I visited an integrator who is fitting out a chip-packaging site. The site's manual dicing saws cut well, but an operator places every film frame by hand. They want a loader that docks at the right of a saw. It takes frames from a cassette, centres them, sets them on the chuck and puts them back after the cut. The integrator installs and teaches each one and supplies the console.

- 20 a year, works cost up to €18,000.
- Frames for 200 mm wafers: 276 mm across flats, 296 outside, 1.3 thick. Must convert on site to 212 mm frames without new parts.
- Cassettes: 25 slots, 290 wide, 280 deep, 205 high, up to 10 kg, loaded from the front. Slot pitch 6.35 mm, or 4.76 for small frames; lowest slot 14.5 above the base.
- Chuck centre: 170 mm left of our cabinet, 515 behind the front line. The frame's underside lies 815 above the floor, and the saw's edge in between stands 850 high. Front to back, the position differs by up to ±8 mm with saw and product, so it must be programmable.
- Handling payload 0.5 kg. Cassette to chuck within 20 s, placed within ±0.5 mm.
- Room: 480 mm wide beside the saw, 370 over it, 1100 deep with handles and hoses, 1350 high with covers shut. Under 130 kg, and it must roll.
- Once docked, only front and rear can be reached for service.
- 230 V, 500 W; air at 5 bar. Clean room; frames come back wet.
- No frame may drop if power or air fails. Moving parts guarded but visible; covers stay where they are left. Emergency stops act on both machines.

We build special machines. We weld, machine, form sheet and plastics and do our own electrics, and we have regular suppliers for castings, extrusions, mouldings, printed parts, finishing and motion components.

**Design reasoning**

**1. What the saw and the frames fix**

The frame must end at 815 mm height and cross an 850 mm edge. The load cases are 0.5 kg at the pick-up head and a 10 kg cassette on the lift. With about 4 kg of moving lift parts, the lift carries 14 kg, or 137 N.

**2. Cassette in front, station behind, chuck at the side**

Cassette and centring station side by side need 290 + 296 = 586 mm, which breaks the 480 mm width. A cassette at the rear is out of the operator's reach. So the cassette stands in front, a frame is pulled 335 mm back to the station, then carried 370 mm left.

A swinging arm pivoted halfway would sweep the frame's rim 185 + 148 = 333 mm from its pivot: forwards through the cassette, or backwards to within 12 mm of the rear skin. A straight beam wins.

**3. The cassette sinks, so the frame level stays put**

Moving the cassette keeps every later station at one height. 25 slots need 24 × 6.35 = 152 mm; travel is 220 mm.

- A belt at 60 mm a turn needs 137 N × 9.55 mm = 1.3 N m merely to hold, more than the 1.2 N m motor gives. A 12 × 5 ball screw needs 0.11 N m, and the 1 N m power-off brake holds that.
- At 90 % efficiency the motor could reach 1,350 N; I count on a peak of 1,300 N, and 600 N at 50 mm/s.
- Two size 15 rails guide the carriage. An angular-contact pair holds the screw at the motor end; the top bearing floats.
- The load hangs 205 mm ahead of a 12 mm backplate: 28 N m. On the plate's top edge alone, with a 6 mm lever, that pries at 4.7 kN. Two ribs reaching 110 mm back cut it to about 240 N, besides the 137 N weight.

**4. Gripping in a 4.76 mm pitch**

Neighbouring frames leave 2 × 4.76 − 1.3 = 8.2 mm. A blade under the whole frame would have 3.5 mm to work in, so a jaw takes 6 mm of the rim instead. Its open noses span 6.1 mm.

- Two springs close it with about 21.5 N (2 × 0.95 N/mm × 11.3 mm), so it holds without air. A 10 mm cylinder gives 39 N against 24 N of spring.
- The gripper yields 10 mm on its own guide if a frame jams on its way into the cassette, at 5 to 7.5 N. The puller is rated 15 N and peaks at 0.42 N m / 9.55 mm = 44 N.
- A sensor looks up past the cassette's mouth; the lift moves only while it is clear.

**5. Two rails that close equally**

With one fixed rail, the frame's centre would shift with its width. Here a belt loop moves both rails 5 mm, driven by one cylinder, to a gap of 276.2 mm. Open, a frame lying against one lip still has 2.9 mm on the other ledge. Second holes set the rails 32 mm further in, for 212 mm frames.

**6. Over the edge and down**

- Four 10 mm cups at −60 kPa pull 4 × 4.7 = 19 N in theory and 10.4 N by their rating, against 4.9 N.
- The 75 mm cylinder raises the frame's underside to 888 mm, 38 mm over the saw's edge. It lifts with 75 N; the whole carriage with payload weighs 36 N. Only two heights are needed, so a cylinder replaces a motor axis and saves cost.
- The transfer motor gives 60 N; 3.7 kg at 2 m/s² needs 7.4 N.
- The beam is 15 × 110 mm aluminium. With all 36 N acting 140 mm ahead of it and 195 mm beyond the upright, twist lowers the head about 0.05 mm, and bending of the upright about as much again.
- A self-locking screw of 1 mm lead shifts the head ±10 mm front to back.

**7. A rough frame and one true deck**

Machining a welded frame of this size is dear at 20 a year. The frame is 30 × 30 × 2 steel tube, left as welded. A 12 mm milled deck sits on four pads with peelable shims, and its 15 mm holes give M8 bolts 3.5 mm of play each way. Lift, rails and beam all locate on this deck. The side, rear and roof skins are 1.2 mm folded steel on studs with 2 mm of play.

**8. Covers that are seen through**

Thermoformed covers need a tool that 20 sets a year hardly repay. The hoods are 6 mm acrylic, laser-cut, bent hot and cemented. The main hood, about 4.6 kg, pulls 12.6 N m at its hinges. An 80 N gas spring leaves an estimated 2.7 N m at most, and two friction hinges hold 5 N m. The side hood's 3.2 N m needs only its hinges. Bonded aluminium bars spread the hinge torque into the acrylic.

**9. Water above, electrics below**

Deck, foam strips and a sealed partition part the wet frames from the control bay. The controls sit on one plate behind the rear door, with the computer on the cabinet's floor. Drag chains serve lift, puller and transfer; the side hood switch's lead hangs free from a clip to a sealed gland. Loader, console and saw stops feed one two-channel relay, the hood switches another. Either cuts motor power and air, but the vacuum stays on. Second contacts of the loader's and console's buttons stop the saw, and so do two contacts of the hoods' relay: if that relay stopped the loader alone, the saw would run on with a hood open.

**Making**

- Frame: sawn, drilled, welded, coated.
- Panels: laser-cut, edges brushed, folded, powder coated; corners end in bend reliefs.
- Mechanism: mostly 6061, milled from plate or bar and anodised; hard anodising of the frame-carrying rails isn't in the model yet.
- Pillars, spacer, ferrules: turned.
- Bought: four steppers, ball screw, eleven profile rails, belts, cylinders, valves, sensors, drives, safety parts, computer.

**Assembly and service**

1. Weld the frame; fit plinth, castors and feet.
2. Shim and bolt the deck with its uprights and bulkhead.
3. Build the lift on the bench and hang it under the deck.
4. Set the rail plate on its pillars, then the beam on its uprights.
5. Fit chain tray, guard, panels and lift guard.
6. Slide in the control plate from the rear; hang door, front panel, top cover and hoods.
7. Dock, level, and teach slots and chuck.

The front panel, rear door and rear hatch give access while docked.

**Check against the brief**

- Cost at 20 a year: not costed; parts and hours must be priced against €18,000. No moulds, a two-position pick-up, and no encoders on puller and correction serve it.
- Frames and conversion: met; 276.2 and 212.2 mm gaps, cup circles 272 and 210 mm.
- Cassettes: met; 152 of 220 mm travel, 10 kg.
- Chuck, edge, correction: met; 370 mm reach, 38 mm clearance, ±10 mm.
- Payload 0.5 kg: weight met, 10.4 N against 4.9 N; the grip on wet frames at 2 m/s² is still to be worked out.
- Putting frames back: to be tested; the same axes run in reverse.
- 20 s: to be tested; about 11 s at rated speeds, without ramps.
- ±0.5 mm: to be tested; the rails use 0.1 mm of it.
- Room: met but for the width; 449 wide with the stop button, 502 with the docking brackets that reach 80 under the saw, where the integrator must confirm room for them; 330 over the saw at overtravel, about 970 deep, 1191 high.
- Mass: estimated at 105 kg, and 117 kg by a sum of the pieces; to be weighed. Rolling: met on a level floor; the four castors are rated 50 kg each, but the plinth then clears it by only 3 mm and must come off for higher edges.
- Service from front and rear: to be tested; lift, feet, controls and valves are reached, but the beam comes out only with the top cover off.
- 230 V: met; both supplies take 100 to 240 V. 500 W: to be tested; both supplies at full output would give 506 W and draw more, but the axes move mostly in turn. The load must first be summed with losses, and the drivers' current cut if it is too high.
- Air at 5 bar: to be tested; the jaw cylinder is the tight one, with 39 N against an estimated 29 N on greased pins.
- Clean room, wet frames: to be tested; the room's class must be asked for, and the deck's two cable bushes sealed.
- Power or air failure: to be tested; springs hold the jaw, a check valve and reservoir hold the vacuum, but how long 0.1 l outlasts the cups' leakage must be worked out.
- Guarded, visible, covers that stay: view met; guarding not met. A hand can reach toward the saw's blade through an open hood. Opening one stops the saw, but the blade must be at rest before a hand can get there, and at 1.6 m/s a hand covers 800 mm in 0.5 s. Before release the blade's run-down must be measured against the way to it; if it takes longer, both hoods need locks that hold until the blade is at rest. The model has no such locks. The rest of the guarding and the hood balance are to be tested. The rear door swings free and needs torque hinges to stay put. Over the saw our covers end 980 to 1,015 mm above the floor, and below that the saw's own covers must close the path.
- Stops on both machines: wired so; to be tested at docking.

Trade-offs I accept, unless marked open:

- The jaw cylinder pushes 8.5 mm behind the guide pins. Dry, they would stall it, so they need grease at each service. Open: if tests with wet frames show that the grease doesn't last, a larger cylinder or dry-running bushes must go in before release.
- Nothing measures the frame on the chuck; the correction is only taught.
- Puller and correction must be homed after every stop.
- The saw stops, even in mid-cut, when a hood is opened or the loader is switched off. Open: the integrator has yet to be asked.
- Ordinary thread locker would crack the acrylic, so the switch actuator's screws there are set in epoxy.

design.py (build123d, millimetres) builds the pieces and their assembly, and ends with product, the parts list, where each made piece names the folder of its shop programs. Its other words: bodies: what moves as one, the first standing still; joins: how the copies of a body hold; joints: a tree, each at 0 in the pose drawn; stops: copies that meet at the end of a range; loops: pins that close a linkage; couples: gears, screws, belts and cables; springs: their two ends; cables: drawn only; order: each copy with the way it comes from, and how far; show: about six seconds of the product at work; carries: the load of its use; yearly: how many are made in a year; spec: the ratings, loads, sizes and flows of such a product; drives: what moves each axis; tools: tool points with their payload; unit: two parts of one bought reducer or screw. Part 1 of 6:

FILE: design.py
"""Film-frame loader: takes dicing frames from a cassette, centres them and sets them on the chuck of the saw at its left."""

import math
from collections import defaultdict
from contextlib import contextmanager
from functools import cache

from build123d import *


X, Y, Z = Vector(1, 0, 0), Vector(0, 1, 0), Vector(0, 0, 1)
CUT = Mode.SUBTRACT
LOW = (Align.CENTER, Align.CENTER, Align.MIN)


def pair(half, middle=0):
    return (middle - half, middle + half)


def row(count, pitch, middle=0):
    return tuple(middle + (k - (count - 1) / 2) * pitch for k in range(count))


def grid(xs, ys, zs):
    xs, ys, zs = (v if isinstance(v, tuple) else (v,) for v in (xs, ys, zs))
    return [Vector(x, y, z) for x in xs for y in ys for z in zs]


def shifted(points, step):
    return [p + step for p in points]


# ---------------------------------------------------------------- standard sizes
PITCH = {3: 0.5, 4: 0.7, 5: 0.8, 6: 1, 8: 1.25}
CLEARANCE = {3: 3.4, 4: 4.5, 5: 5.5, 6: 6.6, 8: 9}
COUNTERBORE = {3: 6.5, 4: 8, 5: 10, 6: 11}
CAP_HEAD = {3: (5.5, 2.5), 4: (7, 3), 5: (8.5, 4), 6: (10, 5), 8: (13, 6)}  # ISO 4762: head, socket
NUT = {4: (7, 3.2), 6: (10, 5.2), 8: (13, 6.8)}  # ISO 4032: across flats, height
FLANGE_NUT = {4: (7, 4.6, 10), 5: (8, 5, 11.8), 6: (10, 6, 14.2)}  # DIN 6923: across flats, height, flange
BUTTON_HEAD = {3: (5.7, 1.65, 2), 4: (7.6, 2.2, 2.5)}  # ISO 7380: head, its height, socket
SHOULDER_SCREW = {5: (9, 4, 4, 2.5), 8: (13, 5.5, 6, 4)}  # by the shoulder: head, its height, thread, socket
RIVET_NUT = {4: (6, 9, 11), 6: (9, 12, 15)}  # countersunk: body, head, length
CLINCH_HOLE = 5.4  # for M4 clinch nuts
GLAND_D, SMALL_GLAND_D = 20, 12  # cable glands M20 and M12
CLIP_RING, LEAD_CLIP_RING = Vector(9, 0, 4), Vector(8, 0, 2.75)  # the middle of a P-clip's loop, from its screw: for a bundle, and for one lead of 4
SENSOR, SENSOR_SPOT, SENSOR_GAP = ((-8, 18), 8, 7.4), 14, 1  # flat inductive sensors, from their screw; each sees a steel target
LEAD_IN = 0.5
DOWEL, PRESS = 5, 0.02  # a dowel's own hole is reamed under size
DOWEL_SLOT = (1, DOWEL + 0.04)  # play along it and width: of two dowels one locates in a bore, and the other only clocks in a slot
# Profile guides: rail width and height, hole pitch, screw, counterbore and its depth, height, gap, block width and length, block holes along and across, their depth
GUIDE = {15: (15, 15, 60, 4, 7.5, 5.3, 28, 4.3, 34, 61.4, 26, 26, 5), 12: (12, 8, 25, 3, 6, 4.5, 13, 3, 27, 34.7, 15, 20, 3.5), 9: (9, 6.5, 20, 3, 6, 3.5, 10, 2, 20, 28.9, 10, 15, 3)}
GUIDE_H = {size: g[6] for size, g in GUIDE.items()}
# NEMA steppers: side, length, hole square, pilot and its height, shaft and its length
NEMA = {23: (56.4, 56, 47.14, 38.1, 1.6, 8, 21), 17: (42.3, 40, 31, 22, 2, 5, 24), 14: (35.2, 28, 26, 22, 2, 6, 100)}
FRAME_FLATS, SMALL_FLATS, FRAME_T = 276, 212, 1.3  # dicing frames for 200 and 150 mm wafers
SLOT_PITCH, FIRST_SLOT = 4.76, 14.5  # the closest cassette, 25 slots for 150 mm frames, and its lowest slot above its base

# ---------------------------------------------------------------- cabinet
WIDTH, DEPTH, HEIGHT = 420, 860, 1180
SILL, PLINTH, PLINTH_SET, PLINTH_GAP = 850, 70, 30, 5
LEFT, OVERHANG_Z = -530, 1010
HOOD_LINE = 430
SHEET, BEND_R = 1.2, 1.5
EDGE_BREAK, RELIEF = 0.2, 0.5  # brushing breaks the cut edges of panels, door and plinth; a relief runs on past a bend's end
KNEE = SHEET + BEND_R
RETURN, LEDGE = 15, 22
OPENING_Y, OPENING_Z = 170, 760
WINDOW_X, WINDOW_Y, WINDOW_T = (-450, 132), (495, 810), 3
LEDGE_W, LEDGE_L, SHORT_LEDGE_L = 30, 290, 220  # strips under the window's rim
ROOF_SLOTS = grid(-474, (655, 705), HEIGHT)
HALF = WIDTH / 2

TUBE, TUBE_WALL, TUBE_R = 30, 2, 3  # welded frame
SKIN_X = HALF - SHEET
POST_X, INNER_X = SKIN_X - TUBE / 2, SKIN_X - TUBE
FRONT_Y, REAR_Y = SHEET + TUBE / 2, DEPTH - SHEET - TUBE / 2
MID_Y, LEFT_POST_Y, CONTROL_Y = HOOD_LINE + FRONT_Y, 720, 545
FLOOR_Z, FLOOR_T, FLOOR_SET = 72, 3, 4
FLOOR_TOP = FLOOR_Z + FLOOR_T
DECK_Z, DECK_T = 718, 12
DECK_TOP = DECK_Z + DECK_T
SHIM_T, WIDE_WASHER, DECK_HOLE = 2, (28, 3), 15  # shims level the deck on its pads, and wide holes take up the frame's scatter
RING_TOP = DECK_Z - SHIM_T
RING_Z = (FLOOR_TOP + TUBE / 2, RING_TOP - TUBE / 2)
RAIL_NUTS = pair(105)
SILL_Z, ROOF_UNDER = SILL - SHEET - TUBE / 2, HEIGHT - SHEET - TUBE
ROOF_Z = ROOF_UNDER + TUBE / 2
ROOF_X = (LEFT + FLOOR_SET, HALF - FLOOR_SET)
STUD_FOOT, STUD_L, STUD_PLAY, STUD_WASHER = 18, 40, 2, (18, 1.6)  # weld studs hold the panels from inside; their play takes up the frame's scatter
RAIL_STUDS, SILL_STUD, POST_STUD, TIE_STUD = (250, 610), 100, 1080, 780
REAR_STUDS, DECK_RAIL_STUDS = (140, 560, 1040), (460, RAIL_STUDS[1])
FRONT_PLAY, FRONT_LIP = 1.5, (184, 26)  # the front panel's play round the posts, and the lips that it hangs by
ROOF_STUDS, WING_STUD = (-350, 0), -440
DOCK_Y, DOCK_BOLTS, DOCK_T, SLEEVE_D = (340, 700), pair(20), 6, 14
PAD, PAD_REACH, PAD_T = 40, 26.5, 12
WELL_POST_Y = 400  # the left deck rail ends over this post, which leaves a finger's gap all down the lift's well
DECK_BOLTS = grid(pair(INNER_X - PAD_REACH), (WELL_POST_Y, 780), DECK_TOP)
FEET = grid(pair(INNER_X - PAD_REACH), pair(350, DEPTH / 2), 0)
CASTORS, CASTOR_HOLES = grid(pair(126), pair(260, DEPTH / 2), FLOOR_Z), grid(pair(24), pair(24), 0)
PLINTH_END_HOLES, PLINTH_SIDE_HOLES, PLINTH_HOLE = pair(100), row(3, 300), 12
HINGE_Y = HOOD_LINE - 0.5
HINGE_ROW = MID_Y - HINGE_Y
DOOR_X, DOOR_Z, DOOR_GAP = (HINGE_ROW - POST_X, 186), (165, 684), 1.5  # from post to post and up to the deck: the control plate passes
DOOR_HINGES = pair(180, sum(DOOR_Z) / 2)
LOCK_AT = Vector(155, DEPTH, sum(DOOR_Z) / 2)
FAN_AT, OUTLET_AT = grid(10, DEPTH, (250, 600))  # filtered air is blown in low and leaves high, both through the door
FAN_HOLES, FAN_OPENING, FAN_FILTER = pair(52.5), 114, (125, 12, 3)  # for a 120 fan; the filter's side, height and base
INLET_AT, SOCKETS = Vector(-145, DEPTH, 134), grid((112, 152), DEPTH, (120, 149))  # host link, console's buttons, stop link and console's screen
EARTH_AT, DOOR_EARTH_AT = Vector(-100, DEPTH - SHEET, 134), Vector(-120, DEPTH - SHEET, 330)
HATCH_X, HATCH_Z, HATCH_LAP, HATCH_T = pair(130), (870, 1110), 20, 3  # a clear cover over valves and ejector, screwed on from outside
HATCH_SCREWS = grid(pair(HATCH_X[1] + HATCH_LAP / 2), DEPTH, (HATCH_Z[0] - HATCH_LAP / 2, HATCH_Z[1] + HATCH_LAP / 2))
REGULATOR_AT, AIR_TANK_AT, AIR_GLANDS = Vector(125, DEPTH, 795), Vector(-10, DEPTH, 795), grid((-100, 55), DEPTH, 748)  # outside, on the rear panel
CAM_GAP = 0.7  # between the lock's cam and the post
PANE_Y, PANE_Z, PANE_T = (148, 335), (736, SILL), 5  # clear guard between the left panel and the hood's cheek, beside the lift
PANE_SCREWS = grid(-HALF, (195, 320), OPENING_Z - 12) + grid(-HALF, OPENING_Y - 11, 795)
STOP_AT = Vector(-HALF, 90, 740)  # just round the front corner, between the operator's places at loader and saw

# ---------------------------------------------------------------- hoods
ACRYLIC, HOOD_R, REST = 6, 22, 2
HOOD_REAR = HOOD_LINE - 1
MAIN_H = HEIGHT - SILL - REST
CHEEK_Y, CHEEK_Z = 285, 1015
SIDE_X, SIDE_Y, SIDE_Z, SIDE_SLANT = (LEFT, -HALF - 2), 145, 1050, 60
SIDE_MID, SIDE_W = sum(SIDE_X) / 2, SIDE_X[1] - SIDE_X[0]
GUARD_Z, GUARD_Y = 980, 232
MAIN_HINGES, SIDE_HINGES = pair(125), pair(98)
HINGE_W, HINGE_LEAF, HINGE_T, KNUCKLE, PIN_Z, OPEN = 40, 30, 6, 10, 6, 100
HINGE_HOLES = pair(12)
HINGE_BAR, HINGE_BAR_SET = (40, 6), (10, 2)  # under the acrylic, set in from its sides and rear edge; it spreads the hinges' torque
HANDLE_D, HANDLE_SPAN, HANDLE_OUT, HANDLE_R, HANDLE_THREAD = 10, 120, 32, 15, 11
FERRULE_D, FERRULE_H, FERRULE_BEVEL = 14, 4, 1.5
STRIP = (150, 22, 2)
MAIN_HANDLE_Z, SIDE_HANDLE_Z = 888, 1073
SWITCH_AT, SWITCH_ARM, SWITCH_NOSE = Vector(-402, 305, ROOF_UNDER), (28, 12), 9
ACTUATOR_L, ACTUATOR_HOLES, FLAT_ACTUATOR, ACTUATOR = 36, pair(11), (14, 7), (18, 13)  # the switches' coded actuators
BAR_TONGUE = 20  # the side hood's hinge bar reaches forward over its switch
SWITCH_SCREWS = pair(7, MID_Y)
SILL_SWITCH_Y, SILL_SWITCH_H, SWITCH_GAP = 395, 13, 3
SILL_SWITCH = grid(POST_X - 2, pair(11, SILL_SWITCH_Y), SILL)
ACTUATOR_AT = Vector(HALF - ACRYLIC, SILL_SWITCH_Y, SILL + SILL_SWITCH_H + SWITCH_GAP + ACTUATOR[1] / 2)
# A gas spring behind the right cheek carries the main hood's weight to within 3 N m at every angle
STAY_FOOT, STAY_HEAD = Vector(INNER_X, 300, SILL_Z), Vector(INNER_X, HINGE_Y - 110, HEIGHT + PIN_Z - 30)
STAY_L, STAY_STROKE, STAY_TUBE, STAY_ROD, STAY_EYE = 485, 200, (18, 242), 8, (16, 10, 20)  # gas spring 8/18; an eye's size, thickness and reach
STAY_PIN, STAY_SPACER, STAY_BRACKET, STAY_SCREWS = (8, 16, 11), 5, (12, 26), (395, 419)
GUARD_ARM_X, GUARD_ARM_Y, GUARD_ARM_T = (SIDE_X[1] - 22, SIDE_X[1]), 195, 15
GUARD_ARM_TOP = CHEEK_Z - REST
GUARD_SCREWS, GUARD_SINK = grid(SIDE_X[1], (203, 218.5), GUARD_ARM_TOP - 8), 2
GUARD_FOOT = ((SIDE_X[1] - 72, SIDE_X[1] - ACRYLIC), (SIDE_Y + 12, GUARD_Y), (GUARD_Z + ACRYLIC, GUARD_ARM_TOP - GUARD_ARM_T))
GUARD_FOOT_SCREWS = grid(GUARD_ARM_X[0] + 8, (211, 226), GUARD_ARM_TOP)
GUARD_FLOOR_SCREWS = grid((GUARD_FOOT[0][0] + 10, GUARD_FOOT[0][1] - 22), pair(25, sum(GUARD_FOOT[1]) / 2), GUARD_Z)
LEAD_CLIP, LEAD_CLIP_TURN = Vector(sum(GUARD_ARM_X) / 2, 373, GUARD_ARM_TOP - GUARD_ARM_T), 15  # it grips the hood switch's lead and aims its loop ahead of the frame's way
TRAY_X, TRAY_Y, TRAY_T = (-320, 170), (436, 482), 12
TRAY_TOP = GUARD_ARM_TOP + TRAY_T
CHAIN_GUIDE, CHAIN_GUIDE_AT, CHAIN_GUIDE_SCREWS = (56, 12, 12), Vector(42, TRAY_Y[0] + 11, TRAY_TOP), grid(pair(21), 0, 0)
TRAY_SCREWS = grid(sum(GUARD_ARM_X) / 2, 470, GUARD_ARM_TOP)
HANGERS, HANGER_Y, HANGER_D = (sum(GUARD_ARM_X) / 2, 150), MID_Y - 2, 16  # the left one stands on the guard arm's root

# ---------------------------------------------------------------- deck
LINE_X = -10  # middle of cassette and rails
CASSETTE_Y, STATION_Y, LEVEL = 180, 515, 815
DECK_X, DECK_Y = 176, (335, 827)
UPRIGHT, UPRIGHT_X, BEAM_TOP = (40, 30), (-185, 156), 1140
BEAM_Y, BEAM_T, BEAM_X, BEAM_Z, BEAM_LOW = 655, 15, (-490, DECK_X), 1062, -32
UPRIGHT_Y = BEAM_Y + BEAM_T + UPRIGHT[1] / 2
UPRIGHT_FOOT, UPRIGHT_SCREWS, UPRIGHT_DOWEL = pair(11), (-22, 66), 24
DUCT_Z, DUCT_SCREWS = (770, 1090), (820, 980)
BUSHES, BUSH_D = grid((UPRIGHT_X[1], 124), 718, DECK_TOP), 24
LOOP_HOLE = Vector(-158, 620, DECK_TOP)  # under the wet frames' way, so it has a sealed gland
SEAL, SHORT_SEAL, SHORT_SEAL_Y, SEAL_SQUEEZE = (12, 350, 12), (12, 90, 12), (605, 782), 3  # foam strips close the slits round the deck, over the electrics
BULKHEAD_T, BULKHEAD_FOOT, BULKHEAD_TOP = 3, 27, BEAM_TOP
BULKHEAD_SCREWS = grid((-120, -50, 100), DECK_Y[1] - 19, DECK_TOP)
BULKHEAD_Y = DECK_Y[1] - BULKHEAD_T
VACUUM_TANK_AT, TANK = Vector(-15, BULKHEAD_Y, 935), (40, 100, 24)  # diameter, length, and its axis off the wall
VALVES_AT, EJECTOR_AT = grid(pair(70), DECK_Y[1], 1020)  # on the bulkhead's back, under the hatch
BULKHEAD_GLANDS = grid(pair(70), BULKHEAD_Y, 900)
VALVE_X, VALVE_PORTS, EJECTOR_PORTS = row(5, -15), (5.5, 13), pair(10)
REGULATOR_EARS, VALVE_EARS, EJECTOR_EARS, TANK_EARS = (grid(pair(half), 0, 0) for half in (30, 46, 27, 27))

# ---------------------------------------------------------------- A1 lift, from the backplate's face and the screw's shoulder
LIFT_Y, LIFT_Z, LIFT_TRAVEL, LEAD = 385, 385, 220, 5
BACK_W, BACK_T, BACK_Z = 180, 12, (-66, DECK_Z - LIFT_Z)
BACK_SCREWS, BACK_DOWELS = row(3, 50), pair(72)
LIFT_RAIL_X, LIFT_RAIL_Z, LIFT_RAIL_L = pair(55), 160, 320
RIB_X, RIB_T, RIB = pair(72), 10, (110, 200)
RIB_SCREWS_Y, RIB_SCREWS_Z = (40, 100), (165, 300)
SCREW_Y, SCREW_L = -27, 315
BLOCK_W, BLOCK_D, FIXED_H, FLOAT_H, RETAINER_T = 72, 47, 22, 14, 5
BLOCK_SCREWS, BUFFER_X = pair(25), pair(28)
RETAINER_SCREWS = grid(pair(15), pair(13, SCREW_Y), RETAINER_T)
RETAINER_GAP = 0.4  # the outer rings stand proud of their block, so the retainer clamps them whatever their width
BEARING_SPACER = (14.5, 10.2, FIXED_H - 15)
MOTOR_PLATE, MOTOR_PLATE_SCREWS = (100, 58, 10), pair(40)
LIFT_MOTOR_Z = BACK_Z[0] - MOTOR_PLATE[2]
CARRIAGE_W, CARRIAGE_H, CARRIAGE_Y, CARRIAGE_TOP = 150, 60, (-46, -8), 270
LIFT_RISE = 8
CARRIAGE_Z = CARRIAGE_TOP - LIFT_RISE
NUT_POCKET, NUT_POCKET_R = (41, 31, 6), 6  # the ball nut's flange is sunk in the carriage, so its screws leave the lower buffers room to give
NUT_Z = NUT_POCKET[2] - CARRIAGE_H / 2
NUT_SCREWS = [Vector(0, SCREW_Y, 0) + Vector(16, 0, 0).rotate(Axis.Z, a) for a in (45, 135, 225, 315)]
ARM_T, ARM_Y, ARM_REAR, ARM_SCREWS, ARM_DOWELS = 8, -37, -10, pair(5), pair(23)
LIFT_SENSORS = grid((CARRIAGE_W + ARM_T) / 2, 0, tuple(CARRIAGE_TOP - drop - SENSOR_SPOT for drop in (LIFT_TRAVEL + 1, 41, -1)))  # limit, home, limit; the limits trip 2 before the buffers
ARM_X = CARRIAGE_W / 2 + ARM_T
LIFT_CHAIN_Y, ARM_CHAIN_Z, BRACKET_CHAIN_Z, LIFT_CHAIN_RUN = -62, 4, 111, 164  # a drag chain hangs beside the right arm
ARM_CLIPS, ARM_LEAD_HOLE = [Vector(ARM_X, -160, 80), Vector(ARM_X, -100, 45)], Vector(ARM_X, -132, 84)
CHAIN_BRACKET_X, CHAIN_BRACKET_Y, CHAIN_BRACKET_Z, CHAIN_BRACKET_T = (61, ARM_X + 68), -75, (98, 126), 3
CHAIN_BRACKET_SCREWS, BRACKET_CLIP = grid((68, 82), BACK_T, sum(CHAIN_BRACKET_Z) / 2), Vector(CHAIN_BRACKET_X[1], -22, 121)
PLATFORM_W, PLATFORM_Y, PLATFORM_T, PLATFORM_TOP = 330, (36, 235), 8, 800
TONGUE_W, TONGUE_Y = 90, 332  # it carries the cassette's rear and the mouth sensor
MOUTH_SENSOR = Vector(0, CASSETTE_Y + FRAME_FLATS / 2 + 6, -0.5)  # looks up past all slots: it sees any frame that stands out, and the jaw
PLATFORM_SCREWS = grid(pair(CARRIAGE_W / 2 + ARM_T / 2), (90, 145, 200), 0)
SIZE_STEP = (FRAME_FLATS - SMALL_FLATS) / 2
CASSETTE_WALL = (FRAME_FLATS / 2 - 4, 145)  # its walls stand astride the locators, and a notch in its base takes the key
LOCATOR, LOCATOR_SCREWS, LOCATOR_Y = (40, 16, 8), pair(11), (125, PLATFORM_Y[1] - 9)
LOCATORS, SMALL_LOCATORS = (grid(pair(CASSETTE_WALL[0] - LOCATOR[0] / 2 - step), LOCATOR_Y, 0) for step in (0, SIZE_STEP))
KEY, KEY_AT, KEY_SCREWS, KEY_RAMP = (72, 26, 8), Vector(0, PLATFORM_Y[1] - 14, 0), pair(22), 3
SMALL_KEY_AT = KEY_AT + Y * SIZE_STEP  # both sizes of cassette have their mouth in one plane
STUD_AT, STUD_PIN, STUD_COLLAR, STUD_TIP, STUD_THREAD = Vector(-155, 178, 0), (7, 35), (18, 4), 1, 10
CASSETTE_SENSORS = grid(tuple(sum(CASSETTE_WALL) / 2 - step for step in (SIZE_STEP, 0)), 170, -0.5)  # sunk under the wall of each size

# ---------------------------------------------------------------- A2 to A4, from the rail plate's top under the middle of the frame
TABLE_Z, TABLE_T, TABLE_W, TABLE_Y = 785, 8, 272, (-180, 306)
PILLARS, PILLAR_D, PILLAR_H = grid(pair(115), (-160, 170), 0), 20, TABLE_Z - TABLE_T - DECK_TOP
SPIGOT_D, SPIGOT_L, SPIGOT_PLAY, SPIGOT_SEAT = 14, 3, 0.05, 3.5  # the pillars locate the rail plate on the deck
PULL_TRAVEL, PULL_RAIL_Y, PULL_RAIL_L, PULL_HOME, PULL_Y = 350, 50, 400, -127, -54
PULL_BLOCK_X, PULL_BLOCK_L, PULL_BLOCK_H = (-16, 19.8), 36, 57
END_STOP, END_STOP_SCREWS, BUFFER_Z, BUFFER_L = (28, 12, 20), pair(9), 14, 10
PULL_STOPS = pair((PULL_TRAVEL + PULL_BLOCK_L + END_STOP[1]) / 2 + BUFFER_L, PULL_HOME + PULL_TRAVEL / 2)
BELT_PITCH, TEETH, BELT_BACK, BELT_LAND, BELT_TOOTH = 3, 20, 0.8, 0.38, 1.15  # HTD 3M
PITCH_R = BELT_PITCH * TEETH / (2 * math.pi)
BELT_W, WIDE_BELT_W, BELT_Z, PULLEY_HUB = 9, 15, 14.35, 7.5
CLAMP_L, CLAMP_T, CLAMP_GRIP, CLAMP_TEETH = 24, 5, 1.15, 7
CLAMP_FACE = PITCH_R + BELT_BACK - CLAMP_GRIP
PULL_BELT_X, PULL_IDLER_Y, PULL_SPAN = PULL_BLOCK_X[1] + CLAMP_FACE, -165, 447
GRIP, PULL_CLEAR = 6, 8  # the jaw's hold on the frame's rim, and its way back from it
PULL_SENSORS = grid(PULL_BLOCK_X[1] + CLAMP_T + 3 + SENSOR_GAP + SENSOR[0][1], (PULL_HOME + 10, PULL_HOME + PULL_TRAVEL - 3), 0)  # they see the belt clamp's lower screw
JAW_W, JAW_TIP, JAW_T, NOSE_L, NOSE_T = 36, -80, 6, 8, (2, 1.7)
JAW_STROKE, JAW_OPEN = 4, 2.4  # a stop screw ends the cylinder's stroke: open, the noses span 6.1 of the 8.2 between the next frames of the closest cassette
LEDGE_Z, RAMP = LEVEL - TABLE_Z, 1
JAW_Z = LEDGE_Z - 0.3  # so that the lower jaw passes under a frame that lies on the rails
JAW_WALL, JAW_WALL_TOP, JAW_Y = (-40, -32), PULL_BLOCK_H + GUIDE_H[9], -56
JAW_PINS, JAW_GUIDE, JAW_CHANNEL = grid(pair(13), -64.5, 0), 14, 16  # the upper jaw slides on its pins by two walls beside the cylinder
BACKSTOP, UPPER_NOSE_W, UPPER_NOSE_L = (5, 3.5, 3.5), 18, 10  # the frame's edge seats on two backstops, which fix its place along the pull
NOSE_RAMPS, NOSE_ANGLE = (1.2, 0.8), 30  # lead-ins of the lower and the upper nose
JAW_PAD, JAW_PAD_Y = (16, 6, 0.5), JAW_TIP + 4.5
PIN_BORE, PIN_SLOT, PIN_SEAT = 5.05, (5.15, 0.8), 1.5  # for shoulder screws of 5, sunk in the lower jaw: one guides in a bore, the other only steers in a slot
JAM_TRAVEL, JAM_RAIL_L, JAM_PIN = 10, 40, (14, 38)  # the gripper gives way on a ball guide
JAM_ROD_Z, JAM_ROD_HOLE, JAM_POCKET = 33, 6, (8.5, 16)  # one loose rod carries the spring and takes the pull
JAM_PLATE = ((-12, 20), (-63, 27), (JAW_WALL_TOP, JAW_WALL_TOP + 5.5))
JAM_PLATE_SCREWS = grid(pair(7), sum(JAW_WALL) / 2, JAW_WALL_TOP)
JAM_SENSOR = Vector(15, 0, PULL_BLOCK_H)  # it loses its flag within the first 2 of the travel
JAM_FLAG = Vector(JAM_SENSOR.X, JAM_SENSOR.Y + SENSOR[0][1] + SENSOR_GAP + DOWEL / 2, JAM_PLATE[2][1])
# Springs: wire, outside, active coils, free and fitted length
JAW_SPRING = (0.7, 7.5, 8, 24.5, 14.5)  # two shut the jaw on a frame with 22 N, and give way to 24 N of air
JAM_SPRING = (0.6, 7.5, 16, 50, 30)  # it holds the gripper out with 5 N; the sensor trips at 5.5 N, and the travel ends at 7.5 N
JAW_PIN_L, JAM_ROD_L = PIN_SEAT + JAW_GUIDE + JAW_SPRING[-1], PULL_BLOCK_L - JAM_POCKET[1] + JAM_SPRING[-1]
JAW_PIN_THREAD = 6
RAILS_Y, RAIL_L, RAIL_X, RAIL_Z, CENTRE_TRAVEL = -12, 326, (67, 146), (22, 27.5, 35), 5
LIP_X, RAIL_LEDGE, RAIL_RIB = FRAME_FLATS / 2 + 0.1, 125, 5  # open, one ledge still carries a frame that lies against the other lip
SHOE_X, SHOE_Y, SHOE, SHORT_RAIL_L = 83, pair(115), (20, 22), 55
BELT_POST_X, BELT_POST_T, BELT_POST_SCREWS, EQUAL_SPAN = 84, 12, (-7, 4), 240
BELT_POST_Y, EQUAL_Z = CLAMP_FACE + BELT_POST_T / 2, -TABLE_T - BELT_Z
MINI, MINI_REACH, MINI_PORTS = (22, 13.5, 25), 6, (-21, -5)  # 10 mm cylinders
MINI_AXIAL, MINI_CROSS = grid(0, pair(7.8), 0), grid(0, pair(7.8), -12)
CENTRE_NOSE = BELT_POST_X - CLAMP_L / 2 - MINI_REACH
CENTRE_STOP_X = 62
SMALL_CHAIN, CHAIN, CHAIN_WALL = (10, 7), (20, 15), (3, 2.5)  # drag chains: width and height inside, and their walls
CHAIN_TONGUE, CHAIN_SOCKET, CHAIN_HOLES = -13, (7, 19), grid(0, (-8, 0), 0)  # their end brackets
PULL_CHAIN_X, PULL_CHAIN_Y, CHAIN_MOUNT_Z = PULL_BLOCK_X[0] - 10, 47, (42, 56)
CHAIN_MOUNT_X = (PULL_CHAIN_X - SMALL_CHAIN[0] / 2 - CHAIN_WALL[0], PULL_BLOCK_X[0])
CHAIN_MOUNT_SCREWS = grid(PULL_BLOCK_X[0], pair(14.5), sum(CHAIN_MOUNT_Z) / 2)
FRAME_SENSOR, PHOTO_EARS = Vector(-28, -58, 0), pair(10.5)  # sees the wafer in either size of frame
TABLE_HOLES = grid(pair(50), 180, 0)  # for the leads

# ---------------------------------------------------------------- A5 to A7, from the beam's face at the height of its rail
REACH, HEAD_X = 370, -35
OVERTRAVEL, TRANSFER_HALF = 5, 65
TRANSFER_RAIL_L = REACH + 2 * (OVERTRAVEL + TRANSFER_HALF)
TRANSFER_MID = LINE_X - REACH / 2
TRANSFER_BLOCKS = pair(TRANSFER_HALF - GUIDE[15][9] / 2)
TRANSFER_STOPS = pair(TRANSFER_RAIL_L / 2 + BUFFER_L + END_STOP[1] / 2, TRANSFER_MID)
TARGET_Z, LEAD_WAY = -25, 17  # the limit sensors lie out of range of the steel guide blocks that pass over them
LIMIT_LEAD = 2  # the limit sensors look this far beyond the stops, so the target's rim trips them
TRANSFER_SENSORS = grid(pair(REACH / 2 + OVERTRAVEL + LIMIT_LEAD, TRANSFER_MID - SENSOR_SPOT), 0, TARGET_Z)
DRIVE_X, DRIVE_Z, DRIVE_SPAN, WIDE_BELT_Y, SPACER = 100, 46, 570, -16, (8, 35)
PLATE_W, PLATE_Y, PLATE_Z = 132, (-40, -28), (-77, 26)
BRIDGE_W, BRIDGE_SCREWS, BRIDGE_TOP = 48, pair(18), DRIVE_Z - CLAMP_FACE
CHAIN_ARM_X, CHAIN_ARM_SCREWS, CHAIN_ARM_T, CHAIN_Y = (36, 66), (43, 59), 3, 468.5
SHELF_X, SHELF_Y, SHELF_Z, SHELF_SCREWS = (-37, 47), -103, (-36, -20), pair(30)
SLIDE_RAIL_X, SLIDE_RAIL_L = pair(20), 60
CORRECT, SLIDE_Y, STOP_PIN_X, SLIDE_SENSOR = 10, -72.5, 40, Vector(0, -62, SHELF_Z[1])
SLIDE_Z, SLIDE_T, SLIDE_REAR, SLIDE_SCREWS = SHELF_Z[1] + GUIDE_H[12], 10, -56, (-22, 38)
SLIDE_TARGET = Vector(SLIDE_SENSOR.X, SLIDE_SENSOR.Y - SENSOR_SPOT + CORRECT - 2, SLIDE_Z)
LEAD_X, LEAD_Z, LEAD_NUT_SCREWS = 45, -55, pair(8)
HEAD_Y = STATION_Y - BEAM_Y
STROKE, LIFTER, CUP_DROP = 75, (64, 33, 108), 80  # guided cylinder
CUP_PRESS = 2  # the sprung stems give this much on a frame
HEAD_Z = LEVEL + FRAME_T - CUP_PRESS + STROKE + CUP_DROP - BEAM_Z
LIFTER_Z = HEAD_Z + 10
WEB_Y, WEB_X = (HEAD_Y + LIFTER[1] / 2, HEAD_Y + LIFTER[1] / 2 + 10), (-LIFTER[0] / 2, 58)
LIFTER_SCREWS, LIFTER_PLATE_SCREWS = grid(pair(13), 0, (16, 56)), grid(pair(12), pair(7), 0)
HEAD_PLATE = (62, 208, 6)
CUP, SMALL_CUP = 96, 43  # cups on circles of 272 and 210: only the stems move along their bars
CUP_BAR, CUP_BAR_SCREWS, TIE_RODS, TIE_D = (310, 16, 8), pair(20), (-148, -130, 130, 148), 6
DISTRIBUTOR_Y, LIFTER_REEDS, LIFTER_PORTS, LIFTER_SINK = -27, ((-8, 14), (2, 82)), (50, 90), 4.5
FEED_Z, HEAD_CLIP = 17.5, Vector(-27, 35, 0)  # the vacuum tube lies flat on the head until it is well behind the guard arm

# ---------------------------------------------------------------- control plate, as seen from the rear
CONTROL, CONTROL_Z, CONTROL_STUDS, CONTROL_STAND = (344, 514, 3), 425, grid(pair(160), pair(245), 0), 10  # it hangs on four studs of the partition
MOTOR_SUPPLY, LOGIC_SUPPLY, FILTER, MOTION_CARD, DRIVER = (215, 115, 30), (159, 97, 30), (70, 50, 40), (120, 90, 25), (100, 34, 75)
EAR = 6  # from a case to the screw in its lug
TIERS = (-196, -58, 56, 202)
MOTOR_SUPPLY_AT, FILTER_AT, LOGIC_SUPPLY_AT, MOTION_AT = Pos(-30, TIERS[0]), Pos(125, TIERS[0]) * Rot(Z=90), Pos(-51, TIERS[1]), Pos(88, TIERS[3])
DRIVERS_AT = [Pos(x, TIERS[2]) * Rot(Z=90) for x in row(4, 40, -62)]
BREAKER, SAFETY_RELAY, CONTACTOR, TERMINAL_ROW, RELAY_ROW = (35, 85, 76), (22.5, 99, 110), (27, 70, 72), (86, 48, 46), (37, 80, 90)
DIN_AT, DIN_L, DIN_END = (Pos(107, TIERS[1]), Pos(96, TIERS[2])), (125, 145), 12
PANEL_DUCT, PANEL_DUCT_L, PANEL_DUCT_Y, CROSS_DUCT_X = (25, 50), 340, (-123, 134), -158  # a duct for every two tiers, and one that links them
CROSS_DUCT_L, PANEL_DUCT_SCREWS = PANEL_DUCT_Y[1] - PANEL_DUCT_Y[0] - PANEL_DUCT[0], pair(100)
BOARD, BOARD_HOLES, BOARD_AT, STANDOFF = (160, 100, 1.6), grid(row(3, 75), pair(45), 0), Pos(-68, TIERS[3]), 10
INPUT_PLUGS, OUTPUT_PLUGS, POWER_PLUG, BUS_PLUG, TERMINAL_Y, TERMINAL_H = (-52, -22, 22, 52), pair(24), -57, 56, 43, 9
CARD_STRIP = (72, 37)  # the motion card's rows of inputs and outputs: length, and way from its middle
PC, PC_AT = (160, 170, 70), Pos(0, 715, FLOOR_TOP)
PARTITION_Y = CONTROL_Y + SHEET / 2  # its rear face; it parts the electrics from the lift's well and the wafers
PARTITION_GLANDS = [Vector(x, PARTITION_Y - SHEET, CONTROL_Z + y) for x, y in zip(pair(190), PANEL_DUCT_Y)]  # power on the left, signals on the right

# ---------------------------------------------------------------- where the sub-assemblies stand
LIFT = Pos(LINE_X, LIFT_Y, LIFT_Z)
HOLDER = LIFT * Pos(0, 0, CARRIAGE_Z)
PLATFORM = Pos(LINE_X, 0, PLATFORM_TOP)
TABLE = Pos(LINE_X, STATION_Y, TABLE_Z)
PULLER = TABLE * Pos(0, PULL_Y, 0)
RAIL_SIDES = (Pos(0, RAILS_Y, 0), Pos(0, RAILS_Y, 0) * Rot(Z=180))
BEAM = Pos(0, BEAM_Y, BEAM_Z)
TRANSFER = BEAM * Pos(HEAD_X, 0, 0)
HEAD = TRANSFER * Pos(0, HEAD_Y, HEAD_Z)
MAIN_HOOD, SIDE_HOOD = Pos(0, HOOD_REAR, HEIGHT), Pos(SIDE_MID, HOOD_REAR, HEIGHT)


# ================================================================ features
def aim(point, way, across=None):
    """A place at point, with its z along way and its x along across."""
    return Plane(point, x_dir=across, z_dir=way).location


def moved(at, points):
    return [(at * Pos(p)).position for p in points]


def block(x, y, z, mode=Mode.ADD):
    with Locations((sum(x) / 2, sum(y) / 2, sum(z) / 2)):
        Box(*(abs(b - a) for a, b in (x, y, z)), mode=mode)


def slab(plane, corners, thick, r=0, mode=Mode.ADD):
    """Extrudes an outline; r rounds its corners, and a corner's third number is a radius of its own."""
    with BuildSketch(plane) as outline:
        Polygon(*[c[:2] for c in corners], align=None)
        for u, v, radius, *_ in ((*c, r) for c in corners):
            if radius:
                fillet(outline.vertices().sort_by_distance((u, v, 0))[0], radius)
    extrude(outline.sketch, amount=thick, dir=plane.z_dir, mode=mode)


def oblong(u, v):
    return [(u[0], v[0]), (u[1], v[0]), (u[1], v[1]), (u[0], v[1])]


def level(z):
    return Plane.XY.offset(z)


def side(x):
    return Plane.YZ.offset(x)


def front(y):
    """The plane of x and z at y; it looks toward the front."""
    return Plane.XZ.offset(-y)


def rounds(points, way, d, length, mode=Mode.ADD):
    with Locations(*[aim(p, way) for p in points]):
        Cylinder(d / 2, length, align=LOW, mode=mode)


def disc(d, z, mode=Mode.ADD):
    rounds(grid(0, 0, z[0]), Z, d, z[1] - z[0], mode)


def hexagon(flats, z, mode=Mode.ADD):
    with BuildSketch(level(z[0])) as outline:
        RegularPolygon(flats / 2, 6, major_radius=False)
    extrude(outline.sketch, amount=z[1] - z[0], mode=mode)


def holes(points, way, d, depth):
    rounds(points, way, d, depth, CUT)


def sinks(points, way, d, mouth):
    with Locations(*[aim(p, way) for p in points]):
        Cone(mouth / 2, d / 2, (mouth - d) / 2, align=LOW, mode=CUT)


def seats(points, way, d, depth):
    """Bored or reamed holes with a lead-in."""
    holes(points, way, d, depth)
    sinks(points, way, d, d + 2 * LEAD_IN)


def tapped(points, way, m, depth):
    """Blind threads, drilled three pitches deeper."""
    holes(points, way, m, depth)
    holes(points, way, m - PITCH[m], depth + 3 * PITCH[m])


def counterbored(points, way, m, depth, sink):
    holes(points, way, CLEARANCE[m], depth)
    holes(points, way, COUNTERBORE[m], sink)


def countersunk(points, way, m, depth):
    holes(points, way, CLEARANCE[m], depth)
    sinks(points, way, CLEARANCE[m], 2.24 * m)


def rivet_seats(points, way, m):
    """For flush rivet nuts in a tube's wall."""
    holes(points, way, RIVET_NUT[m][0], TUBE_WALL)
    sinks(points, way, *RIVET_NUT[m][:2])


def ramps(plane, half, top, size, width):
    """Lead-ins at 45 degrees across both ends of a bar."""
    for end in (-1, 1):
        slab(plane, [(end * (half - size), top), (end * half, top), (end * half, top - size)], width, mode=CUT)


def slots(points, way, along, play, width, depth):
    with BuildSketch(*[Plane(p, x_dir=along, z_dir=way) for p in points]) as outline:
        SlotCenterToCenter(play, width)
    extrude(outline.sketch, amount=depth, dir=way, mode=CUT)


def slot_lead_in(point, way):
    """Chamfers the mouth of a dowel's slot."""
    mouth = edges().filter_by(Plane(point, z_dir=way)).filter_by(lambda edge: (edge.center() - point).length < sum(DOWEL_SLOT) / 2 + LEAD_IN)
    chamfer(mouth, LEAD_IN)


def flange(start, end, out, up, height, t=SHEET, r=BEND_R):
    """Folds a sheet whose outer face ends at start-end: on toward out, round to up, and up to that height."""
    start, end, knee = Vector(start), Vector(end), r + t
    with BuildSketch(Plane(start, x_dir=out, z_dir=out.cross(up))) as section:
        with BuildLine():
            CenterArc((0, knee), knee, -90, 90)
            Polyline((knee, knee), (knee, height), (r, height), (r, knee))
            CenterArc((0, knee), r, -90, 90)
            Line((0, t), (0, 0))
        make_face()
    extrude(section.sketch, amount=(end - start).length, dir=(end - start).normalized())


def break_cut_edges(size):
    """Chamfers a sheet's outline and cut-outs on both faces; round holes stay square for their clinch nuts and fittings."""
    across = lambda edge: edge.geom_type == GeomType.LINE and abs(edge.length - SHEET) < 0.001
    cuts = [face for face in faces() if sum(map(across, face.edges())) > 1]
    if size:
        chamfer([edge for face in cuts for edge in face.edges() if not across(edge)], size)


def sector(plane, r, start, end, length, mode=Mode.ADD):
    with BuildSketch(plane) as outline:
        with BuildLine():
            arc = CenterArc((0, 0), r, start, end - start)
            Polyline(arc @ 1, (0, 0), arc @ 0)
        make_face()
    extrude(outline.sketch, amount=length, dir=plane.z_dir, mode=mode)


def square_holes(at, offsets):
    return shifted(grid(offsets, 0, offsets), at)


def din_holes(length):
    return grid(pair(length / 2 - DIN_END), 0, 0)


def rail_holes(size, length):
    pitch = GUIDE[size][2]
    return row(int((length - 10) // pitch) + 1, pitch)


def block_holes(size):
    along, across = GUIDE[size][10:12]
    return grid(pair(along / 2), pair(across / 2), GUIDE_H[size])


def motor_holes(size):
    return grid(pair(NEMA[size][2] / 2), pair(NEMA[size][2] / 2), 0)


def ear_holes(case):
    return grid(pair(case[0] / 2 + EAR), 0, 0)


def clamp_holes(width):
    return pair(width / 2 + 4)


# Seats of the guides and motors, each in its sub-assembly; a guide runs along its own x
LIFT_RAILS = [aim((x, 0, LIFT_RAIL_Z), -Y, Z) for x in LIFT_RAIL_X]
LIFT_BLOCKS = [aim((x, 0, 0), -Y, Z) for x in LIFT_RAIL_X]
LIFT_MOTOR = Pos(0, SCREW_Y, LIFT_MOTOR_Z) * Rot(Z=180)
PULL_RAIL, PULL_BLOCK = aim((0, PULL_RAIL_Y, 0), Z, Y), aim((0, 0, 0), Z, Y)
PULL_MOTOR = Pos(PULL_BELT_X, PULL_IDLER_Y + PULL_SPAN, -TABLE_T) * Rot(Z=90)
SHORT_RAILS = [Pos(SHOE_X + CENTRE_TRAVEL / 2, y, 0) for y in SHOE_Y]
CENTRE_CYLINDER = RAIL_SIDES[1] * aim((CENTRE_NOSE, BELT_POST_Y, MINI[1] / 2), X, Z)
CENTRE_STOP = RAIL_SIDES[0] * Pos(CENTRE_STOP_X, BELT_POST_Y, 0) * Rot(Z=90)
TRANSFER_RAIL = aim((TRANSFER_MID, 0, 0), -Y, X)
TRANSFER_BLOCKS_AT = [aim((x, 0, 0), -Y, X) for x in TRANSFER_BLOCKS]
TRANSFER_STOPS_AT = [aim((x, 0, 0), -Y, Z) for x in TRANSFER_STOPS]
TRANSFER_MOTOR = aim((DRIVE_X, -SPACER[1], DRIVE_Z), Y, -Z)
SLIDE_RAILS = [aim((x, SLIDE_Y, SHELF_Z[1]), Z, Y) for x in SLIDE_RAIL_X]
LEAD_MOTOR = aim((LEAD_X, PLATE_Y[1], LEAD_Z), -Y, Z)
LIFTER_AT = Pos(0, HEAD_Y, LIFTER_Z)
TABLE_CHAIN_END, PULLER_CHAIN_END = Pos(PULL_CHAIN_X, PULL_CHAIN_Y, 0), Pos(PULL_CHAIN_X, 0, CHAIN_MOUNT_Z[1])
TRAY_CHAIN_END, ARM_CHAIN_END = (Pos(at) * Rot(Z=-90) for at in ((TRANSFER_MID, CHAIN_Y, TRAY_TOP), (sum(CHAIN_ARM_X) / 2, CHAIN_Y - BEAM_Y, PLATE_Z[1] + CHAIN_ARM_T)))
ARM_CHAIN_AT, BRACKET_CHAIN_AT = aim((ARM_X, LIFT_CHAIN_Y, ARM_CHAIN_Z), X, -Y), aim((CHAIN_BRACKET_X[1], LIFT_CHAIN_Y, BRACKET_CHAIN_Z), -X, Y)
JAM_RAIL, JAM_BLOCK = (aim((0, y, PULL_BLOCK_H), Z, Y) for y in (0, -JAM_TRAVEL / 2))
PANEL = aim((0, PARTITION_Y + CONTROL_STAND + CONTROL[2], CONTROL_Z), Y, -X)
PARTITION_PINS = moved(PANEL, shifted(CONTROL_STUDS, -Z * (CONTROL[2] + CONTROL_STAND)))
PANEL_DUCTS, CROSS_DUCT = [Pos(0, y) * Rot(Z=90) for y in PANEL_DUCT_Y], Pos(CROSS_DUCT_X, sum(PANEL_DUCT_Y) / 2)
BULKHEAD_UNITS = {"Vacuum reservoir": (aim(VACUUM_TANK_AT, -Y, X), TANK_EARS), "Valve block": (aim(VALVES_AT, Y, -X), VALVE_EARS), "Ejector": (aim(EJECTOR_AT, Y, -X), EJECTOR_EARS)}
REAR_UNITS = {"Regulator": (aim(REGULATOR_AT, Y, -X), REGULATOR_EARS), "Air reservoir": (aim(AIR_TANK_AT, Y, Z), TANK_EARS)}
CASES = [(MOTOR_SUPPLY_AT, MOTOR_SUPPLY), (LOGIC_SUPPLY_AT, LOGIC_SUPPLY), (FILTER_AT, FILTER), (MOTION_AT, MOTION_CARD), *[(at, DRIVER) for at in DRIVERS_AT]]
HOOD_HINGES = (*MAIN_HINGES, *(SIDE_MID + x for x in SIDE_HINGES))
ROOF_HINGE_HOLES = tuple(x + dx for x in HOOD_HINGES for dx in HINGE_HOLES)
DOOR_HINGE_HOLES = tuple(z + dz for z in DOOR_HINGES for dz in HINGE_HOLES)
DOCK_HOLES = tuple(y + dy for y in DOCK_Y for dy in DOCK_BOLTS)
FRONT_SCREWS, FRONT_PEGS = (grid(RAIL_NUTS, FRONT_Y, z) for z in (SILL, FLOOR_Z))
PLINTH_SEATS = [Pos(0, DEPTH / 2, 0) * Rot(Z=turn) * Pos(0, -reach + PLINTH_SET, FLOOR_Z) for turn, reach in ((0, DEPTH / 2), (180, DEPTH / 2), (90, HALF), (270, HALF))]

PLINTH_SCREWS = [p for at, xs in zip(PLINTH_SEATS, (PLINTH_END_HOLES,) * 2 + (PLINTH_SIDE_HOLES,) * 2) for p in moved(at, grid(xs, PLINTH_HOLE, FLOOR_T))]
CASTOR_SCREWS = [c + p for c in CASTORS for p in CASTOR_HOLES]
DIN_SCREWS = [s for at, length in zip(DIN_AT, DIN_L) for s in moved(at, din_holes(length))]
PLATE_DUCT_SCREWS = [s for at in (*PANEL_DUCTS, CROSS_DUCT) for s in moved(at, grid(0, PANEL_DUCT_SCREWS, 0))]
CONTROL_NUTS = [s for at, case in CASES for s in moved(at, ear_holes(case))] + DIN_SCREWS + PLATE_DUCT_SCREWS
DOOR_HINGE_NUTS = grid(-POST_X, DEPTH - SHEET, DOOR_HINGE_HOLES)
REAR_NUTS = [p for at, ears in REAR_UNITS.values() for p in moved(at, ears)] + HATCH_SCREWS
FAN_SCREWS, OUTLET_SCREWS, INLET_SCREWS = square_holes(FAN_AT, FAN_HOLES), square_holes(OUTLET_AT, FAN_HOLES), shifted(grid(0, 0, pair(20)), INLET_AT)


# ================================================================ welded frame
def tube(start, way, length):
    plane = Plane(start, z_dir=way)
    slab(plane, oblong(pair(TUBE / 2), pair(TUBE / 2)), length, TUBE_R)
    slab(plane, oblong(pair(TUBE / 2 - TUBE_WALL), pair(TUBE / 2 - TUBE_WALL)), length, TUBE_R - TUBE_WALL, CUT)


def stud_holes(points, way):
    """The outer wall clears the stud's foot; the nut bears on the inner wall."""
    holes(points, way, STUD_FOOT + 2 * STUD_PLAY, TUBE_WALL + 1)
    holes(points, way, 6 + 2 * STUD_PLAY, TUBE)


RAIL_START, RAIL_END = FRONT_Y + TUBE / 2, REAR_Y - TUBE / 2


def make_long_rail():
    with BuildPart() as p:
        tube((0, RAIL_START, 0), Y, RAIL_END - RAIL_START)
        stud_holes(grid(-TUBE / 2, RAIL_STUDS, 0), X)
    return p.part


def make_deck_rail():
    start = WELL_POST_Y - PAD / 2
    with BuildPart() as p:
        tube((0, start, 0), Y, RAIL_END - start)
        stud_holes(grid(-TUBE / 2, DECK_RAIL_STUDS, 0), X)
    return p.part


def make_docking_rail():
    with BuildPart() as p:
        add(make_long_rail())
        holes(grid(-TUBE / 2, DOCK_HOLES, 0), X, SLEEVE_D + 0.2, TUBE)
    return p.part


def make_docking_sleeve():
    with BuildPart() as p:
        disc(SLEEVE_D, (0, TUBE))
        Hole(8 / 2)  # M8
    return p.part


def make_cross_rail():
    with BuildPart() as p:
        tube((-INNER_X, 0, 0), X, 2 * INNER_X)
        rivet_seats(grid(RAIL_NUTS, TUBE / 2, 0), -Y, 4)
    return p.part


def make_front_post():
    with BuildPart() as p:
        tube((0, 0, FLOOR_TOP), Z, SILL - FLOOR_SET - FLOOR_TOP)
    return p.part


def make_rear_post():
    with BuildPart() as p:
        tube((0, 0, FLOOR_TOP), Z, ROOF_UNDER - FLOOR_TOP)
        stud_holes(grid(0, TUBE / 2, REAR_STUDS), -Y)
        rivet_seats(grid(0, TUBE / 2, DOOR_HINGE_HOLES), -Y, 4)
    return p.part


def make_lower_post():
    with BuildPart() as p:
        tube((0, 0, 0), Z, RING_Z[1] - RING_Z[0] - TUBE)
    return p.part


def make_upper_post():
    with BuildPart() as p:
        tube((0, 0, 0), Z, ROOF_UNDER - RING_TOP)
        stud_holes(grid(-TUBE / 2, 0, POST_STUD - RING_TOP), X)
    return p.part


def make_right_sill():
    with BuildPart() as p:
        tube((0, RAIL_START, 0), Y, MID_Y - TUBE / 2 - RAIL_START)
        stud_holes(grid(TUBE / 2, SILL_STUD, 0), -X)
        rivet_seats([Vector(s.X - POST_X, s.Y, TUBE / 2) for s in SILL_SWITCH], -Z, 4)
        rivet_seats(grid(-TUBE / 2, STAY_FOOT.Y, 0), X, 6)
    return p.part


def make_left_sill():
    with BuildPart() as p:
        tube((0, RAIL_START, 0), Y, OPENING_Y - RAIL_START)
        stud_holes(grid(-TUBE / 2, SILL_STUD, 0), X)
    return p.part


def make_roof_beam():
    with BuildPart() as p:
        tube((ROOF_X[0], 0, 0), X, ROOF_X[1] - ROOF_X[0])
        stud_holes(grid(ROOF_STUDS, 0, TUBE / 2), -Z)
        stud_holes(grid(WING_STUD, TUBE / 2, 0), -Y)
        holes(grid(HANGERS, HANGER_Y - MID_Y, TUBE / 2), -Z, HANGER_D + 0.2, TUBE)  # the hangers are welded to both walls
        rivet_seats(grid(ROOF_HINGE_HOLES, 0, TUBE / 2), -Z, 4)
        rivet_seats(grid(SWITCH_AT.X, tuple(y - MID_Y for y in SWITCH_SCREWS), -TUBE / 2), Z, 4)
    return p.part


def make_roof_tie():
    with BuildPart() as p:
        tube((0, MID_Y + TUBE / 2, 0), Y, REAR_Y - MID_Y - TUBE)
        stud_holes(grid(TUBE / 2, TIE_STUD, 0), -X)
    return p.part


def make_floor_plate():
    with BuildPart() as p:
        slab(level(FLOOR_Z), oblong(pair(HALF - FLOOR_SET), (FLOOR_SET, DEPTH - FLOOR_SET)), FLOOR_T, 3)
        holes(shifted(FEET, Z * FLOOR_TOP), -Z, CLEARANCE[8], FLOOR_T)
        holes(PLINTH_SCREWS, -Z, CLEARANCE[4], FLOOR_T)
        holes(CASTOR_SCREWS, Z, CLEARANCE[6], FLOOR_T)
        holes(FRONT_PEGS, Z, 4, FLOOR_T)  # M4
        holes(moved(PC_AT, ear_holes(PC)), -Z, CLINCH_HOLE, FLOOR_T)
    return p.part


def make_thread_pad():
    with BuildPart() as p:
        block((-PAD / 2, PAD_REACH), pair(PAD / 2), (0, PAD_T))
        Hole(8 / 2)  # M8
    return p.part


def make_partition():
    with BuildPart() as p:
        slab(front(PARTITION_Y), oblong(pair(SKIN_X - 0.5), (RING_Z[0] + TUBE / 2, RING_TOP - TUBE)), SHEET, 1)
        holes(PARTITION_GLANDS, Y, GLAND_D + 0.4, SHEET)
    return p.part


def make_hanger():
    with BuildPart() as p:
        disc(HANGER_D, (0, ROOF_UNDER + TUBE - TRAY_TOP))
        tapped(grid(0, 0, 0), Z, 8, 20)
    return p.part


# ================================================================ panels
def plinth_strip(face, lip, screws):
    block(pair(face), (0, SHEET), (PLINTH_GAP - FLOOR_Z, -KNEE))
    flange((-lip, 0, -KNEE), (lip, 0, -KNEE), Z, Y, LEDGE)
    holes(grid(screws, PLINTH_HOLE, 0), -Z, CLINCH_HOLE, SHEET)


def make_plinth_end(edge_break=EDGE_BREAK):
    half = HALF - PLINTH_SET
    lip = half - LEDGE - 2
    with BuildPart() as p:
        plinth_strip(half, lip, PLINTH_END_HOLES)
        for sign in (-1, 1):  # bend reliefs
            block((sign * lip, sign * (lip + 2)), (0, SHEET), (-KNEE - RELIEF, -KNEE), CUT)
        break_cut_edges(edge_break)
    return p.part


def make_plinth_side(edge_break=EDGE_BREAK):
    half = DEPTH / 2 - PLINTH_SET - SHEET
    with BuildPart() as p:
        plinth_strip(half, half, PLINTH_SIDE_HOLES)
        break_cut_edges(edge_break)
    return p.part


def make_front_panel(edge_break=EDGE_BREAK):
    """It is the way to the lift, the front feet and the side panels' nuts: it hooks over two pegs, and two screws under the main hood hold it."""
    half, (lip, reach) = HALF + FRONT_PLAY, FRONT_LIP
    x, z = pair(half - KNEE), (PLINTH + KNEE, SILL - KNEE)
    fold_x, fold_z = ((low + RELIEF, high - RELIEF) for low, high in (x, z))
    with BuildPart() as p:
        block(x, (0, SHEET), fold_z)
        block(fold_x, (0, SHEET), z)
        for edge, out in zip(z, (-Z, Z)):
            flange((fold_x[0], 0, edge), (fold_x[1], 0, edge), out, Y, RETURN)
            block(pair(lip), (RETURN, reach), (edge + out.Z * BEND_R, edge + out.Z * KNEE))
        for sign in (-1, 1):
            flange((sign * x[1], 0, fold_z[0]), (sign * x[1], 0, fold_z[1]), sign * X, Y, RETURN)
            block((sign * (half - SHEET), sign * half), (KNEE + 1, RETURN), (PLINTH, SILL))  # closes the corners
        holes(FRONT_SCREWS, -Z, CLEARANCE[5], SHEET)
        slots(FRONT_PEGS, -Z, X, 2 * FRONT_PLAY, COUNTERBORE[4], FLOOR_Z - PLINTH)
        break_cut_edges(edge_break)
    return p.part


PANEL_Y = RETURN + 1


def make_right_panel(edge_break=EDGE_BREAK):
    low, sill, post, top = PLINTH + KNEE, SILL - KNEE, HOOD_LINE + KNEE, HEIGHT - SHEET
    start = SILL + LEDGE + 2  # the two lips of the inside corner come from one blank
    with BuildPart() as p:
        slab(side(SKIN_X), [(PANEL_Y, low), (DEPTH, low), (DEPTH, top), (post, top), (post, start), (HOOD_LINE, start), (HOOD_LINE, sill), (PANEL_Y, sill)], SHEET)
        flange((HALF, PANEL_Y, low), (HALF, DEPTH, low), -Z, -X, RETURN)
        flange((HALF, PANEL_Y, sill), (HALF, HOOD_LINE - 1.5, sill), Z, -X, LEDGE + 2)
        flange((HALF, post, start), (HALF, post, top), -Y, -X, LEDGE)
        block((SKIN_X, HALF), (HOOD_LINE - 1.5, HOOD_LINE), (sill - 1.5, sill), CUT)  # bend reliefs
        block((SKIN_X, HALF), (HOOD_LINE, post + 1.5), (start - 1.5, start), CUT)
        holes(SILL_SWITCH, -Z, CLEARANCE[4], SHEET)
        break_cut_edges(edge_break)
    return p.part
